Mosaic makers and tilers shape small pieces of ceramic, porcelain and glass by breaking bites off the rim. They need one-hand tile nippers: pliers that crack a tile along a short straight line, let the chip fall clear and open again by themselves. One hand holds the tile, the other works the tool for hours, in abrasive dust and often with damp fingers. Users also squeeze the tool on nothing, and this must not damage its cutting edges.

A hard squeeze is taken as 300 N, centred 45 mm from the handle ends. The tool must carry it day after day.

We expect to sell 50,000 a year. The maker is a forge and hand-tool shop with its own machining and moulding. It has no dip-coating line, and assembly is by hand.

| Need | Target or limit |
|---|---|
| Tile thickness | 3 to 12 mm |
| Length of cutting edge | at least 15 mm |
| Force at the edges from the hard squeeze | at least 900 N |
| Length, open or shut | at most 235 mm |
| Span over the open handles | at most 120 mm |
| Clear gap between the shut handles, over their outer 90 mm | at least 15 mm |
| Force at the handle ends to close the empty tool | at most 10 N |
| Reopening | unaided, from fully shut |
| Strength | no permanent bend or crack under repeated hard squeezes |
| Mass | at most 0.5 kg |
| Factory cost | at most 9 euros |

---

**How much leverage a bite needs**

The brief asks for 900 N at the edges from 300 N in the hand, so the lever ratio must be a little over 3, to leave room for losses. I put the handle ends 175 mm from the pivot. The hand then acts at 175 - 45 = 130 mm. Allowing 70 N for spring and friction, the edges may stand at most 300 x 130 / 970 = 40 mm from the pivot.

They stand at 34 mm, which leaves a throat about 20 mm deep for the chip. This gives 300 x 130 / 34 = 1,147 N before losses. The pivot carries both forces, 1,447 N.

A compound linkage would multiply the force further, but it adds pivots and links that the 900 N does not need and the cost limit would have to carry. Uncrossed levers hinged at their far end, like a nutcracker, would put the tile between the handles, where a large tile fouls the hand. Two crossed levers leave the jaws open to the front and sides.

**Opening for 12 mm, stopping short of nothing**

Each lever turns 9.5 degrees outward when open. With the edge 2 mm off the lever's centreline, the gap is 2 x (2 cos 9.5° + 34 sin 9.5°) = 15.2 mm, which takes a 12 mm tile with room to place it. After 22 degrees of swing between the levers the gap is 2.2 mm, and there the tool stops. A 3 mm tile is gripped before that, and it cracks with hardly any further travel.

If the edges themselves were the stop, an empty squeeze would drive one hard, brittle edge into the other with about 1,100 N. Instead, two posts between the handles butt on flat ends, about 45 mm below the pivot. The flats are 4.3 mm across, so a full squeeze puts 300 x 130 / 45 = 870 N on 14 mm², or about 60 MPa.

The opening stop is in the joint. A flat under the rim of each cheek meets the straight start of the other lever's lap shoulder, so two contacts share the load.

**An edge harder than glaze**

Quartz in a porcelain body is around 1,100 HV. Steel at 44 HRC is about 430 HV, and even a fully hard steel edge would wear quickly. Tungsten carbide is harder than the tile, but dear, so only the edge is carbide: a tip 20 x 8 x 2 mm on each jaw, about 4.5 g. It is ground to a blunt 80 degree wedge, because a thin carbide edge chips.

The tip sits in a step with a back wall and an end ledge. Its face slopes at 51 degrees, so the bite presses it into both walls (1,147 x sin 51° = 890 N on the back, 720 N on the ledge) and the braze is hardly sheared. The braze gap is 0.1 mm.

**Jaws wider than the joint**

The two cheeks are 5.5 mm thick each, so the joint is 11 mm thick while the edges are 20 mm long. The jaws take all their extra width toward the front. The rear lever's back then needs no step at the jaw. The price is an off-centre bite: the front end of the edge lies 17 mm from the middle of the rear cheek, and the load tries to open the corner where lap meets shoulder. Both laps have a 1 mm radius there, and the rim of the opposite cheek has a 1 mm chamfer to clear it.

A box joint, with one lever passing through the other, would resist this twist better. In 11 mm it would leave leaves under 4 mm thick, and it needs a slot through a forging. The flat lap is milled from one side.

**Levers at 100,000 a year**

Below the joint both levers are cranked into one plane and become handles 7.5 mm thick. Cut from plate, each lever would need 20 mm stock milled down to 7.5 mm along most of its length. I forge them in C45, which hardens to about 44 HRC and costs less than an alloy steel.

Forging asks for a flat parting, 5 degrees of draft, 1.5 mm edge radii, and ramps in place of steps. The spring posts lie on the parting plane, so they are forged too. The lap, shoulder, both stops and the pivot hole are machined in one holding, since together they set the swing.

At the mouth of the grip the squeeze bends the handle with 300 x 80.5 = 24,150 N mm. The section there is 12.7 x 7.5 mm with rounded corners, which gives about 140 MPa.

**A pivot that is clamped on one side only**

A screw and nut would need locking against thousands of cycles, so the pivot is a shouldered rivet in cold-heading steel C10C. Its 7.5 mm tail is set into a countersink in the front lever and clamps that cheek against the shoulder. The rear lever turns on a 9.9 mm journal in a 10 mm bore, under a 14 mm head.

The journal is 4.89 mm long and the cheek under the head 4.69 mm, so 0.2 mm of end play remains however hard the tail is set. The laps are not ground after hardening, and this play takes up their bow. Shear at the 7.5 mm section is 1,447 / 44.2 = 33 MPa.

**A spring that is soft and still holds on**

The spring sits between the posts, 30.1 mm long open and 13.3 mm shut. A plain coil of 1 mm wire that fits the 7 mm posts, with 10 turns and 40 mm free length, has a rate of about 1.95 N/mm. Shut, it would push 52 N and need about 13 N at the handle ends, over the limit. Wire of 0.8 mm would be soft enough, but its stress would be about a fifth higher than in the barrel spring chosen here. A wide plain coil would be soft enough, but it needs posts thicker than the handle.

A barrel spring does both. Its end turns have a 6.8 mm bore and grip the posts, and its middle is 14 mm across. At 0.85 N/mm it pushes 8.4 N open and 22.7 N shut. It is bought.

**Grips without a dip line**

Soft handles are usually dipped, and this maker cannot dip. Moulding straight onto the handle would need a mould that shuts on a forging of varying size. The grip is therefore a separate TPE sleeve, 1.5 mm thick as moulded, with a bore 0.3 mm under the handle all round, stretched on warm. It covers about 125 mm.

**Order of assembly**

1. Braze the unground tips into the soft levers with a copper alloy that melts at 950 °C and so stays solid during hardening. Harden, temper and blast.
2. Grind face and edge of each tip. The blanks carry 0.3 mm of stock for this.
3. Lay the front lever on the rear one, push the rivet in from behind, set its tail and level it.
4. Paint, with joint and edges masked. Oil the joint and work it from stop to stop.
5. Push on the warm grips, then snap the spring over the posts.

**Check against the brief**

- Tile 3 to 12 mm: gap met, 2.2 to 15.2 mm. Cracking 12 mm porcelain is to be tested.
- Edge length: met, 20 mm.
- Edge force: met, 1,147 - 30 (spring) - 42 (friction at 0.2) = about 1,075 N.
- Length: met, 203 mm open and 211 mm shut.
- Open span: met, about 107 mm.
- Gap between shut handles: met, about 17.5 mm at the narrowest place.
- Closing force: met, 22.7 x 44.7 / 175 = 5.8 N.
- Reopening: to be tested. The spring gives about 360 N mm even at full opening, against a loose, oiled joint. Whether that still opens the tool with tile dust in the joint, and whether the grips hold in damp fingers, isn't shown yet and belongs in the same test.
- Strength: to be tested. The rear lap's root is the weak spot. I estimate 650 MPa with a 4 mm bite at the front end of the edges, and close to the 700 MPa fatigue limit with a bite at the very end. That is too little margin for an estimate, so before release this root needs a larger radius, with the rim's chamfer to match, or a thicker cheek, and then a test of repeated hard squeezes with the bite at that end.
- Mass: met, about 410 g by estimate.
- Cost: not costed. Small carbide tips, C45, a single riveted pivot and a bought spring serve it.

Three trade-offs remain. The end play lets the handle ends rock across the tool, by an estimated 3 mm in all. It also lets the edges twist about 0.2 mm out of parallel. And the carbide passes through the quench, so the first lot must be checked for cracked tips.

design.py (build123d, millimetres) builds the pieces and their assembly, and ends with product, the parts list, where each made piece names the folder of its shop programs. Its other words: bodies: what moves as one, the first standing still; joins: how the copies of a body hold; joints: a tree, each at 0 in the pose drawn; flexible: thin and springy; stops: copies that meet at the end of a range; springs: their two ends; order: each copy with the way it comes from, and how far; show: about six seconds of the product at work; stands: false if it is held, hung or bolted down; set: formed after fitting; yearly: how many are made in a year; spec: the ratings, loads, sizes and flows of such a product; tolerances: datums, sizes and fits that matter, by piece.

FILE: design.py
"""Mosaic tile nipper, 8 inch: two forged levers with offset jaws and carbide tips, a flush rivet, a barrel spring and red grips."""
from functools import cache
from math import cos, pi, radians, sin, tan

from build123d import *


# A lever is drawn about its pivot, nearly shut: jaw up and to the left, z toward the front, z = 0 where the dies part.
OPEN, PIVOT_HEIGHT = 9.5, 169  # degrees that each lever is turned in the open tool; the pivot above the handle ends
SWING = 22  # degrees from open to shut, edges from 15.2 to 2.2 apart

# Forging, with stock on crown, throat, lap and post ends. Outlines are corners (x, y, radius).
DRAFT, EDGE_R, BLEND_R = 5, 1.5, 2.5
OUTLINE = [(4.5, 38, 3), (-18, 38, 25), (-28.5, 35, 3.5), (-28.5, 0.5, 34), (3, -18.5, 25),  # jaw, lower edge of the cheek
           (19.5, -109, 60), (13, -152, 50), (17, -168.5, 15), (22.5, -178, 2.5),  # inside of the handle, its end
           (25, -167.5, 15), (23, -152, 70), (28.5, -114, 80),  # outside of the handle
           (15, 10, 23), (-13, 17, 5)]  # upper edge of the cheek, throat
CHEEK, HANDLE = 5.5, 3.75  # thickness of a cheek, and half the thickness of a handle
JAW_FRONT, SHELF, ROOT = 14.5, 8.5, 2  # heights of the jaw's face, its shelf and its root beside the lap
JAW_SLANT, JAW_RAMP, SHELF_RAMP = 5, (29.5, 22), (19.5, 17)  # ramps run from y to y, at a slant
ROOT_SLANT, ROOT_RAMP, NECK_RAMP = 20, (18.5, 13.5), (-22, -38)
BACK_CENTRE, BACK_WIDTH = (-8, 3), 21  # the ellipse (x, z) that rounds the jaw's back
DIAMOND, DIAMOND_DEPTH, DIAMOND_DRAFT = [(-12.5, 14.5, 3), (-23.5, 9, 2), (-13.5, -3, 2), (-5.5, 6, 2)], 1, 50
POST_D, POST_LENGTH, POST_SEAT, POST_TILT = 7, 7.4, (7.8, -44.5), 10

# Machined faces
EDGE, SLOPE, EDGE_ANGLE = (-2, 34), 51, 80  # cutting edge; the jaw's inner slope; the wedge
CROWN, CROWN_KNEE, CROWN_FALL, CROWN_R = 35.2, -19, 17, 60
THROAT, THROAT_R = (-11, 16), (6, 4.5)
JAW = [(CROWN_KNEE - 15, CROWN - 15 * tan(radians(CROWN_FALL)), 0), (CROWN_KNEE, CROWN, CROWN_R),
       (EDGE[0] + (CROWN - EDGE[1]) / tan(radians(SLOPE)), CROWN, 0),
       (THROAT[0], EDGE[1] - (EDGE[0] - THROAT[0]) * tan(radians(SLOPE)), THROAT_R[0]), (*THROAT, THROAT_R[1]), (0, THROAT[1], 0)]
TIP_WIDTH, TIP_THICK, BRAZE, TIP_STOCK = 8, 2, 0.1, 0.3  # carbide tip, its braze gap, and the grinding stock on its face and end
SEAT = Location(EDGE, SLOPE)  # x up the slope, y into the jaw
LAP_GAP, LAP_END = 0.02, -21
LAP_R, RIM_TURN, RIM_RUN_OUT = 1, 40, 10  # radius at the root of each lap, and the way of the chamfer on the other cheek that clears it
# Opening stop: a flat under the cheek's rim meets the straight start of the other lever's lap shoulder
FLAT, FLAT_DEPTH, FLAT_LENGTH, STOP_SPAN = Rot(Z=20) * Pos(X=12.7), ROOT + 0.7, 40, (-18, -9)  # x out of the flat, y along it
SHOULDER = [(-p.X, p.Y) for p in ((Rot(Z=2 * OPEN) * FLAT * Pos(Y=y)).position for y in STOP_SPAN)] + [(-12, 7.5), (-7.2, 11.8)]
STOP = Rot(Z=SWING / 2 - OPEN) * Pos(Y=POST_SEAT[1] - 1)  # the posts butt on flat ends as the closing stop

# Shouldered rivet, flush in front, with a low head on a spot face behind. It runs in oil; the length of its journal alone sets the end play
BORE, TAIL_D, SINK_D, SINK_DEPTH = 10, 7.5, 11, 2
HEAD_D, HEAD_H, HEAD_CHAMFER, SPOT_D, SPOT_DEPTH = 14, 2.4, 1, 14.5, 0.8
PLAY, END_PLAY = 0.1, 0.2
HEAD_SEAT = SPOT_DEPTH - CHEEK - (END_PLAY - LAP_GAP)

# Grip: its wall, where it starts, and the radii of its sides and lip
GRIP_WALL, GRIP_MOUTH, GRIP_R, LIP_R = 1.2, -49.5, 3, 0.6
GRIP_STRETCH = 0.3  # its bore is so much under the handle all round
VENT_D, VENT = 2.5, Plane((22, -172, 0), z_dir=(0, -1, 0))  # air hole in its end, left by the pin that steadies the core

# Barrel spring. Free, it is straight; 0.85 N/mm gives 8.5 N open and 23 N shut, and its end turns grip the posts
WIRE, MIDDLE_R, FREE_LENGTH, END_BORE = 1, 6.5, 40, POST_D - 0.2
BOW = (OPEN + POST_TILT) / 2.5
TURNS = [((POST_D + WIRE) / 2, 1.1, 0), (4.6, 3.1, 0), (5.4, 3.1, BOW), (6.1, 3.2, BOW)]  # as it sits, from the end: mean radius, pitch, bow to the next


def rounded(corners):
    """The face through corners (x, y, radius), looking up."""
    with BuildSketch() as s:
        Polygon(*[c[:2] for c in corners], align=None)
        for x, y, r in corners:
            if r:
                fillet(s.vertices().sort_by_distance((x, y))[0], r)
    return s.face()


def half(*views):
    """What one die forms: the drafted outline under side views (slant, rows of (y, height)), with its edge rounded."""
    with BuildPart() as p:
        extrude(rounded(OUTLINE), JAW_FRONT + 1, taper=DRAFT)
        for slant, (first, *bends, last) in views:
            above = rounded([(*first, 0), *[(*b, BLEND_R) for b in bends], (*last, 0), (last[0], 20, 0), (first[0], 20, 0)])
            extrude(Rot(Z=slant) * (Plane.YZ * above), 60, both=True, mode=Mode.SUBTRACT)
        walls = p.faces().filter_by(lambda f: abs(f.normal_at().Z) < 0.2)
        fillet(walls.edges().filter_by(lambda e: min(v.Z for v in e.vertices()) > 1), EDGE_R)
    return p.part


def ramp(span, before, after, start, end):
    """A side view from y = start to end that changes its height over span."""
    return [(start, before), (span[0], before), (span[1], after), (end, after)]


@cache
def forging(side):
    """The trimmed forging, with its cheek in front (side 1) or behind (-1)."""
    jaw, crank = ramp(JAW_RAMP, JAW_FRONT, SHELF, 50, 0), (0, ramp(NECK_RAMP, ROOT, HANDLE, 0, -200))
    if side > 0:
        front = half((JAW_SLANT, jaw[:-1] + ramp(SHELF_RAMP, SHELF, CHEEK, 50, -10)[1:]), (0, ramp(NECK_RAMP, CHEEK, HANDLE, 0, -200)))
        back = half((ROOT_SLANT, ramp(ROOT_RAMP, CHEEK, ROOT, 50, -10)), crank)
    else:
        front = half((JAW_SLANT, jaw), (ROOT_SLANT, ramp(ROOT_RAMP, SHELF, ROOT, JAW_RAMP[1], -10)), crank)
        back = half((0, ramp(NECK_RAMP, CHEEK, HANDLE, 50, -200)))
    post = Plane(Location(POST_SEAT, POST_TILT))
    with BuildPart() as p:
        add([front, back.mirror(Plane.XY)])
        with BuildSketch(Plane.XZ), Locations(BACK_CENTRE):  # rounded back of the jaw
            Rectangle(30, 20, align=(Align.MAX, Align.MIN))
            Ellipse(BACK_WIDTH, JAW_FRONT - BACK_CENTRE[1], mode=Mode.SUBTRACT)
        extrude(amount=-50, mode=Mode.SUBTRACT)
        with BuildSketch(post):  # spring post
            SlotOverall(2 * POST_LENGTH, POST_D)
            split(bisect_by=Plane.XZ)
        revolve(axis=Axis(post.origin, post.x_dir))
        if side > 0:  # diamond recess, and the countersink for the rivet's tail
            extrude(-rounded(DIAMOND).moved(Pos(Z=CHEEK)), DIAMOND_DEPTH, taper=DIAMOND_DRAFT, mode=Mode.SUBTRACT)
            with Locations((0, 0, CHEEK - SINK_DEPTH / 2)):
                Cone(SINK_D / 2 - SINK_DEPTH, SINK_D / 2, SINK_DEPTH, mode=Mode.SUBTRACT)
    return p.part


def jaw_waste(jaw=JAW):
    """What is cut off round crown, slope and throat."""
    return rounded(jaw + [(10, THROAT[1], 0), (10, 45, 0), (JAW[0][0], 45, 0)])


def lap_waste(side):
    """What is cut off for the lap. A bite at either end of the edges bends one lap's root open, so both are rounded."""
    with BuildPart() as p:
        with BuildSketch(Plane.XY.offset(side * LAP_GAP / 2)):
            with BuildLine():
                ThreePointArc(*SHOULDER[1:])
                Polyline(SHOULDER[3], (SHOULDER[3][0], 20), (25, 20), (25, LAP_END), (SHOULDER[0][0], LAP_END), *SHOULDER[:2])
            make_face()
        extrude(amount=10, dir=(0, 0, -side))
        fillet(p.edges().group_by(Axis.Z)[-1 if side > 0 else 0], LAP_R)
    return p.part


def rim_way(side):
    """Beside the cheek's rim, on its lap: along the flat, round the pivot, and straight on."""
    with BuildLine() as way:
        flat = Line(*[(FLAT * Pos(LAP_R, y)).position for y in (-FLAT_LENGTH / 2 - LAP_R, 0)])
        arc = JernArc(flat @ 1, flat % 1, (flat @ 1).length, RIM_TURN)
        PolarLine(arc @ 1, RIM_RUN_OUT, direction=arc % 1)
    return way.wire().moved(Pos(Z=side * LAP_GAP / 2))


def lever(side):
    """The forging with its jaw, tip seat, lap and both stops milled, and its nose ground with the tip."""
    blank, lap, way = forging(side), lap_waste(side), rim_way(side)
    with BuildPart() as p:
        add(blank)
        extrude(jaw_waste(), 20, both=True, mode=Mode.SUBTRACT)
        with BuildSketch():
            with Locations(SEAT * Pos(-TIP_WIDTH - BRAZE, TIP_THICK + BRAZE)):  # step for the tip
                Rectangle(2 * TIP_WIDTH, 5, align=(Align.MIN, Align.MAX))
            with Locations(SEAT * Rot(Z=90 - EDGE_ANGLE)):  # the tip's bevel runs on over the nose
                Rectangle(TIP_THICK, TIP_WIDTH, align=Align.MIN)
            with Locations(STOP):  # end of the post
                Rectangle(POST_D, 2 * POST_D, align=(Align.MAX, Align.CENTER))
        extrude(amount=20, both=True, mode=Mode.SUBTRACT)
        add(lap, mode=Mode.SUBTRACT)
        with BuildSketch(), Locations(FLAT):  # flat of the opening stop
            Rectangle(5, FLAT_LENGTH, align=(Align.MIN, Align.CENTER))
        extrude(amount=side * FLAT_DEPTH, mode=Mode.SUBTRACT)
        with BuildSketch(Plane(way @ 0, x_dir=(0, 0, 1), z_dir=way % 0)):  # chamfer of the rim
            RegularPolygon(2 * LAP_R, 4)
        sweep(path=way, mode=Mode.SUBTRACT)
    return p.part


def make_front_lever():
    with BuildPart() as p:
        add(lever(1))
        Hole(TAIL_D / 2)
    return p.part


def make_rear_lever():
    with BuildPart() as p:
        add(lever(-1).mirror(Plane.YZ))
        with Locations(Plane.XY.offset(-CHEEK).reverse()):
            CounterBoreHole(BORE / 2, SPOT_D / 2, SPOT_DEPTH)
    return p.part


def make_cutting_tip():
    """Bought as a square-ended carbide blank; here as it is ground on the hardened, blasted lever, with the edge at its origin."""
    with BuildPart() as p:
        with BuildSketch():
            Polygon((0, 0), (-TIP_THICK / tan(radians(EDGE_ANGLE)), TIP_THICK), (-TIP_WIDTH, TIP_THICK), (-TIP_WIDTH, 0), align=None)
        extrude(amount=(JAW_FRONT + CHEEK) / 2, both=True)
    return p.part


def make_rivet():
    """As set: the tail clamps the front cheek on the shoulder, and the rear cheek turns under the head."""
    shank, crown = (BORE - PLAY) / 2, HEAD_SEAT - HEAD_H
    with BuildPart() as p:
        with BuildSketch(Plane.XZ):
            Polygon((0, crown), (HEAD_D / 2, crown), (HEAD_D / 2, HEAD_SEAT), (shank, HEAD_SEAT), (shank, LAP_GAP / 2), (TAIL_D / 2, LAP_GAP / 2),
                    (TAIL_D / 2, CHEEK - (SINK_D - TAIL_D) / 2), (SINK_D / 2, CHEEK), (0, CHEEK), align=None)
        revolve(axis=Axis.Z)
        chamfer(p.edges().sort_by(Axis.Z)[0], HEAD_CHAMFER)
    return p.part


def handle_skin(beyond, side_r, lip_r=0):
    """The handle below the grip's mouth, grown by so much all round."""
    outline = rounded(OUTLINE)
    with BuildPart() as p:
        with BuildSketch():
            offset(outline, beyond)
            split(bisect_by=Plane.XZ.offset(-GRIP_MOUTH))
        extrude(amount=HANDLE + beyond, taper=DRAFT)
        fillet(p.edges().group_by(Axis.Z)[-1].sort_by(Axis.Y)[:-1], side_r)
        if lip_r:
            fillet(p.faces().sort_by(Axis.Y)[-1].edges().sort_by(Axis.Z)[1:], lip_r)
        mirror(about=Plane.XY)
    return p.part


def make_grip():
    skin, bore = handle_skin(GRIP_WALL, GRIP_R, LIP_R), handle_skin(-GRIP_STRETCH, EDGE_R)
    with BuildPart() as p:
        add(skin)
        add(bore, mode=Mode.SUBTRACT)
        with BuildSketch(VENT):
            Circle(VENT_D / 2)
        extrude(amount=5, mode=Mode.SUBTRACT)
    return p.part


def spring_turns():
    """(place where it starts, radius, pitch) of each turn from the left post to the middle, about the pivot of the open tool."""
    seat = Rot(Z=-OPEN) * Location((-POST_SEAT[0], POST_SEAT[1]), -POST_TILT)
    top, turns = seat * Pos(WIRE / 2, TURNS[0][0]), []
    for r, pitch, bow in TURNS:
        turns.append((top, r, pitch))
        top = top * Location((pitch, 0), bow)
    return turns + [(top, MIDDLE_R, -top.position.X / cos(radians(BOW / 2)))]


def make_spring():
    """Bought straight; here squeezed to the 30 between its seats, and bowed by the splayed posts."""
    left = [(top * Pos(pitch * i / 12, r * cos(pi * i / 6) - r, r * sin(pi * i / 6))).position
            for k, (top, r, pitch) in enumerate(spring_turns()) for i in range(k > 0, 13)]
    with BuildPart() as p:
        with BuildLine() as wire:
            Spline(left + [v.rotate(Axis.Y, 180) for v in left[-2::-1]])
        with BuildSketch(wire.line ^ 0):
            Circle(WIRE / 2)
        sweep(is_frenet=True)
    return p.part


UPRIGHT = Location((0, 0, PIVOT_HEIGHT), (90, 0, 0))
FRONT, REAR = UPRIGHT * Rot(Z=OPEN), UPRIGHT * Rot(Z=-OPEN)
JAW_MIDDLE, OVER = Pos(Z=(JAW_FRONT - CHEEK) / 2), Rot(Y=180)

if __name__ == "__main__":
    tip, grip = make_cutting_tip(), make_grip()
    assembly = Compound(children=[
        FRONT * make_front_lever(),  # Front lever-1
        REAR * make_rear_lever(),  # Rear lever-1
        FRONT * JAW_MIDDLE * SEAT * tip,  # Cutting tip-1
        REAR * JAW_MIDDLE * OVER * SEAT * tip,  # Cutting tip-2
        FRONT * grip,  # Grip-1
        REAR * OVER * grip,  # Grip-2
        FRONT * make_rivet(),  # Rivet-1
        UPRIGHT * make_spring(),  # Spring-1
    ])

product = {
    "name": "Mosaic tile nipper, 8 inch", "yearly": 50000,
    "pieces": {
        "Front lever": {"folder": "front_lever", "material": "steel C45", "finish": "black paint"},
        "Rear lever": {"folder": "rear_lever", "material": "steel C45", "finish": "black paint"},
        "Cutting tip": {"bought": f"carbide brazing blank K30, unground, 20 x 8 x 2 plus {TIP_STOCK} of grinding stock on face and end",
                        "material": "tungsten carbide", "finish": "steel", "grams": 4.5},
        "Grip": {"folder": "grip", "material": "TPE", "finish": "#d8262e plastic"},
        # Set by orbital riveting, head on an anvil and front cheek on the solid shoulder, while the rear lever lies loose;
        # the tail is linished level before the tool is painted
        "Rivet": {"folder": "rivet", "material": "cold-heading steel C10C", "finish": "black paint", "set": True},
        "Spring": {"bought": f"barrel compression spring for pliers, wire {WIRE}, outer {2 * MIDDLE_R + WIRE:g}, end bore {END_BORE}, 10 coils, free length {FREE_LENGTH}, 0.85 N/mm",
                   "material": "spring steel", "finish": "blackened steel", "grams": 2, "flexible": True}},
    "bodies": {"rear": ["Rear lever-1", "Cutting tip-2", "Grip-2"], "front": ["Front lever-1", "Cutting tip-1", "Grip-1", "Rivet-1"]},
    # The tips are clipped into their steps on copper alloy foil, which melts at 950 C and stays solid while the levers are hardened
    "joins": [["Cutting tip-1", "Front lever-1", "braze"], ["Cutting tip-2", "Rear lever-1", "braze"],
              ["Grip-1", "Front lever-1", "press"], ["Grip-2", "Rear lever-1", "press"], ["Rivet-1", "Front lever-1", "stake"]],
    "joints": [{"name": "squeeze", "type": "hinge", "on": "rear", "moves": "front", "at": [0, 0, PIVOT_HEIGHT], "axis": [0, 1, 0], "range": [0, SWING]}],
    "stops": [{"joint": "squeeze", "at": at, "between": ["Front lever-1", "Rear lever-1"]} for at in (0, SWING)],
    "springs": [{"copy": "Spring-1", "from": ["rear", (REAR * OVER * Pos(POST_SEAT)).position], "to": ["front", (FRONT * Pos(POST_SEAT)).position]}],
    # The riveted tool is painted. Its joint is then oiled and worked from stop to stop until a lever falls by its own weight.
    # The grips are pushed on warm, and the spring is squeezed and let go over the posts
    "order": [{"group": "rear", "steps": [{"put": ["Rear lever-1"]}, {"put": ["Cutting tip-2"], "from": [-1, 0, 0], "travel": 10}]},
              {"group": "front", "steps": [{"put": ["Front lever-1"]}, {"put": ["Cutting tip-1"], "from": [1, 0, 0], "travel": 10}]},
              {"put": ["@rear"]},
              {"put": ["@front"], "from": [0, -1, 0], "travel": 30},
              {"put": ["Rivet-1"], "from": [0, 1, 0], "travel": 20},
              {"put": ["Grip-1", "Grip-2"], "from": [0, 0, -1], "travel": 130},
              {"put": ["Spring-1"], "from": [0, 0, -1], "travel": 30}],
    "show": [{"move": {"squeeze": to}, "seconds": 1} for to in (SWING, 0) * 3],
    "stands": False,
    "tolerances": {  # datums: lap, then pivot hole; the end play lies between the spot face and the rivet's head
        "Front lever": {"datums": [[0, -BORE, LAP_GAP / 2], [TAIL_D / 2, 0, 1]]},
        "Rear lever": {"datums": [[0, -BORE, -LAP_GAP / 2], [BORE / 2, 0, -1]], "features": [{"at": [BORE / 2 + 1, 0, SPOT_DEPTH - CHEEK], "place": 0.02}]},
        "Rivet": {"datums": [[BORE / 2 + 1, 0, HEAD_SEAT]], "features": [{"at": [TAIL_D / 2 + 0.5, 0, LAP_GAP / 2], "place": 0.06}]}},
    "spec": {"size": [None, None, 203], "loads": [{"joint": "squeeze", "newtons": 300}]}}
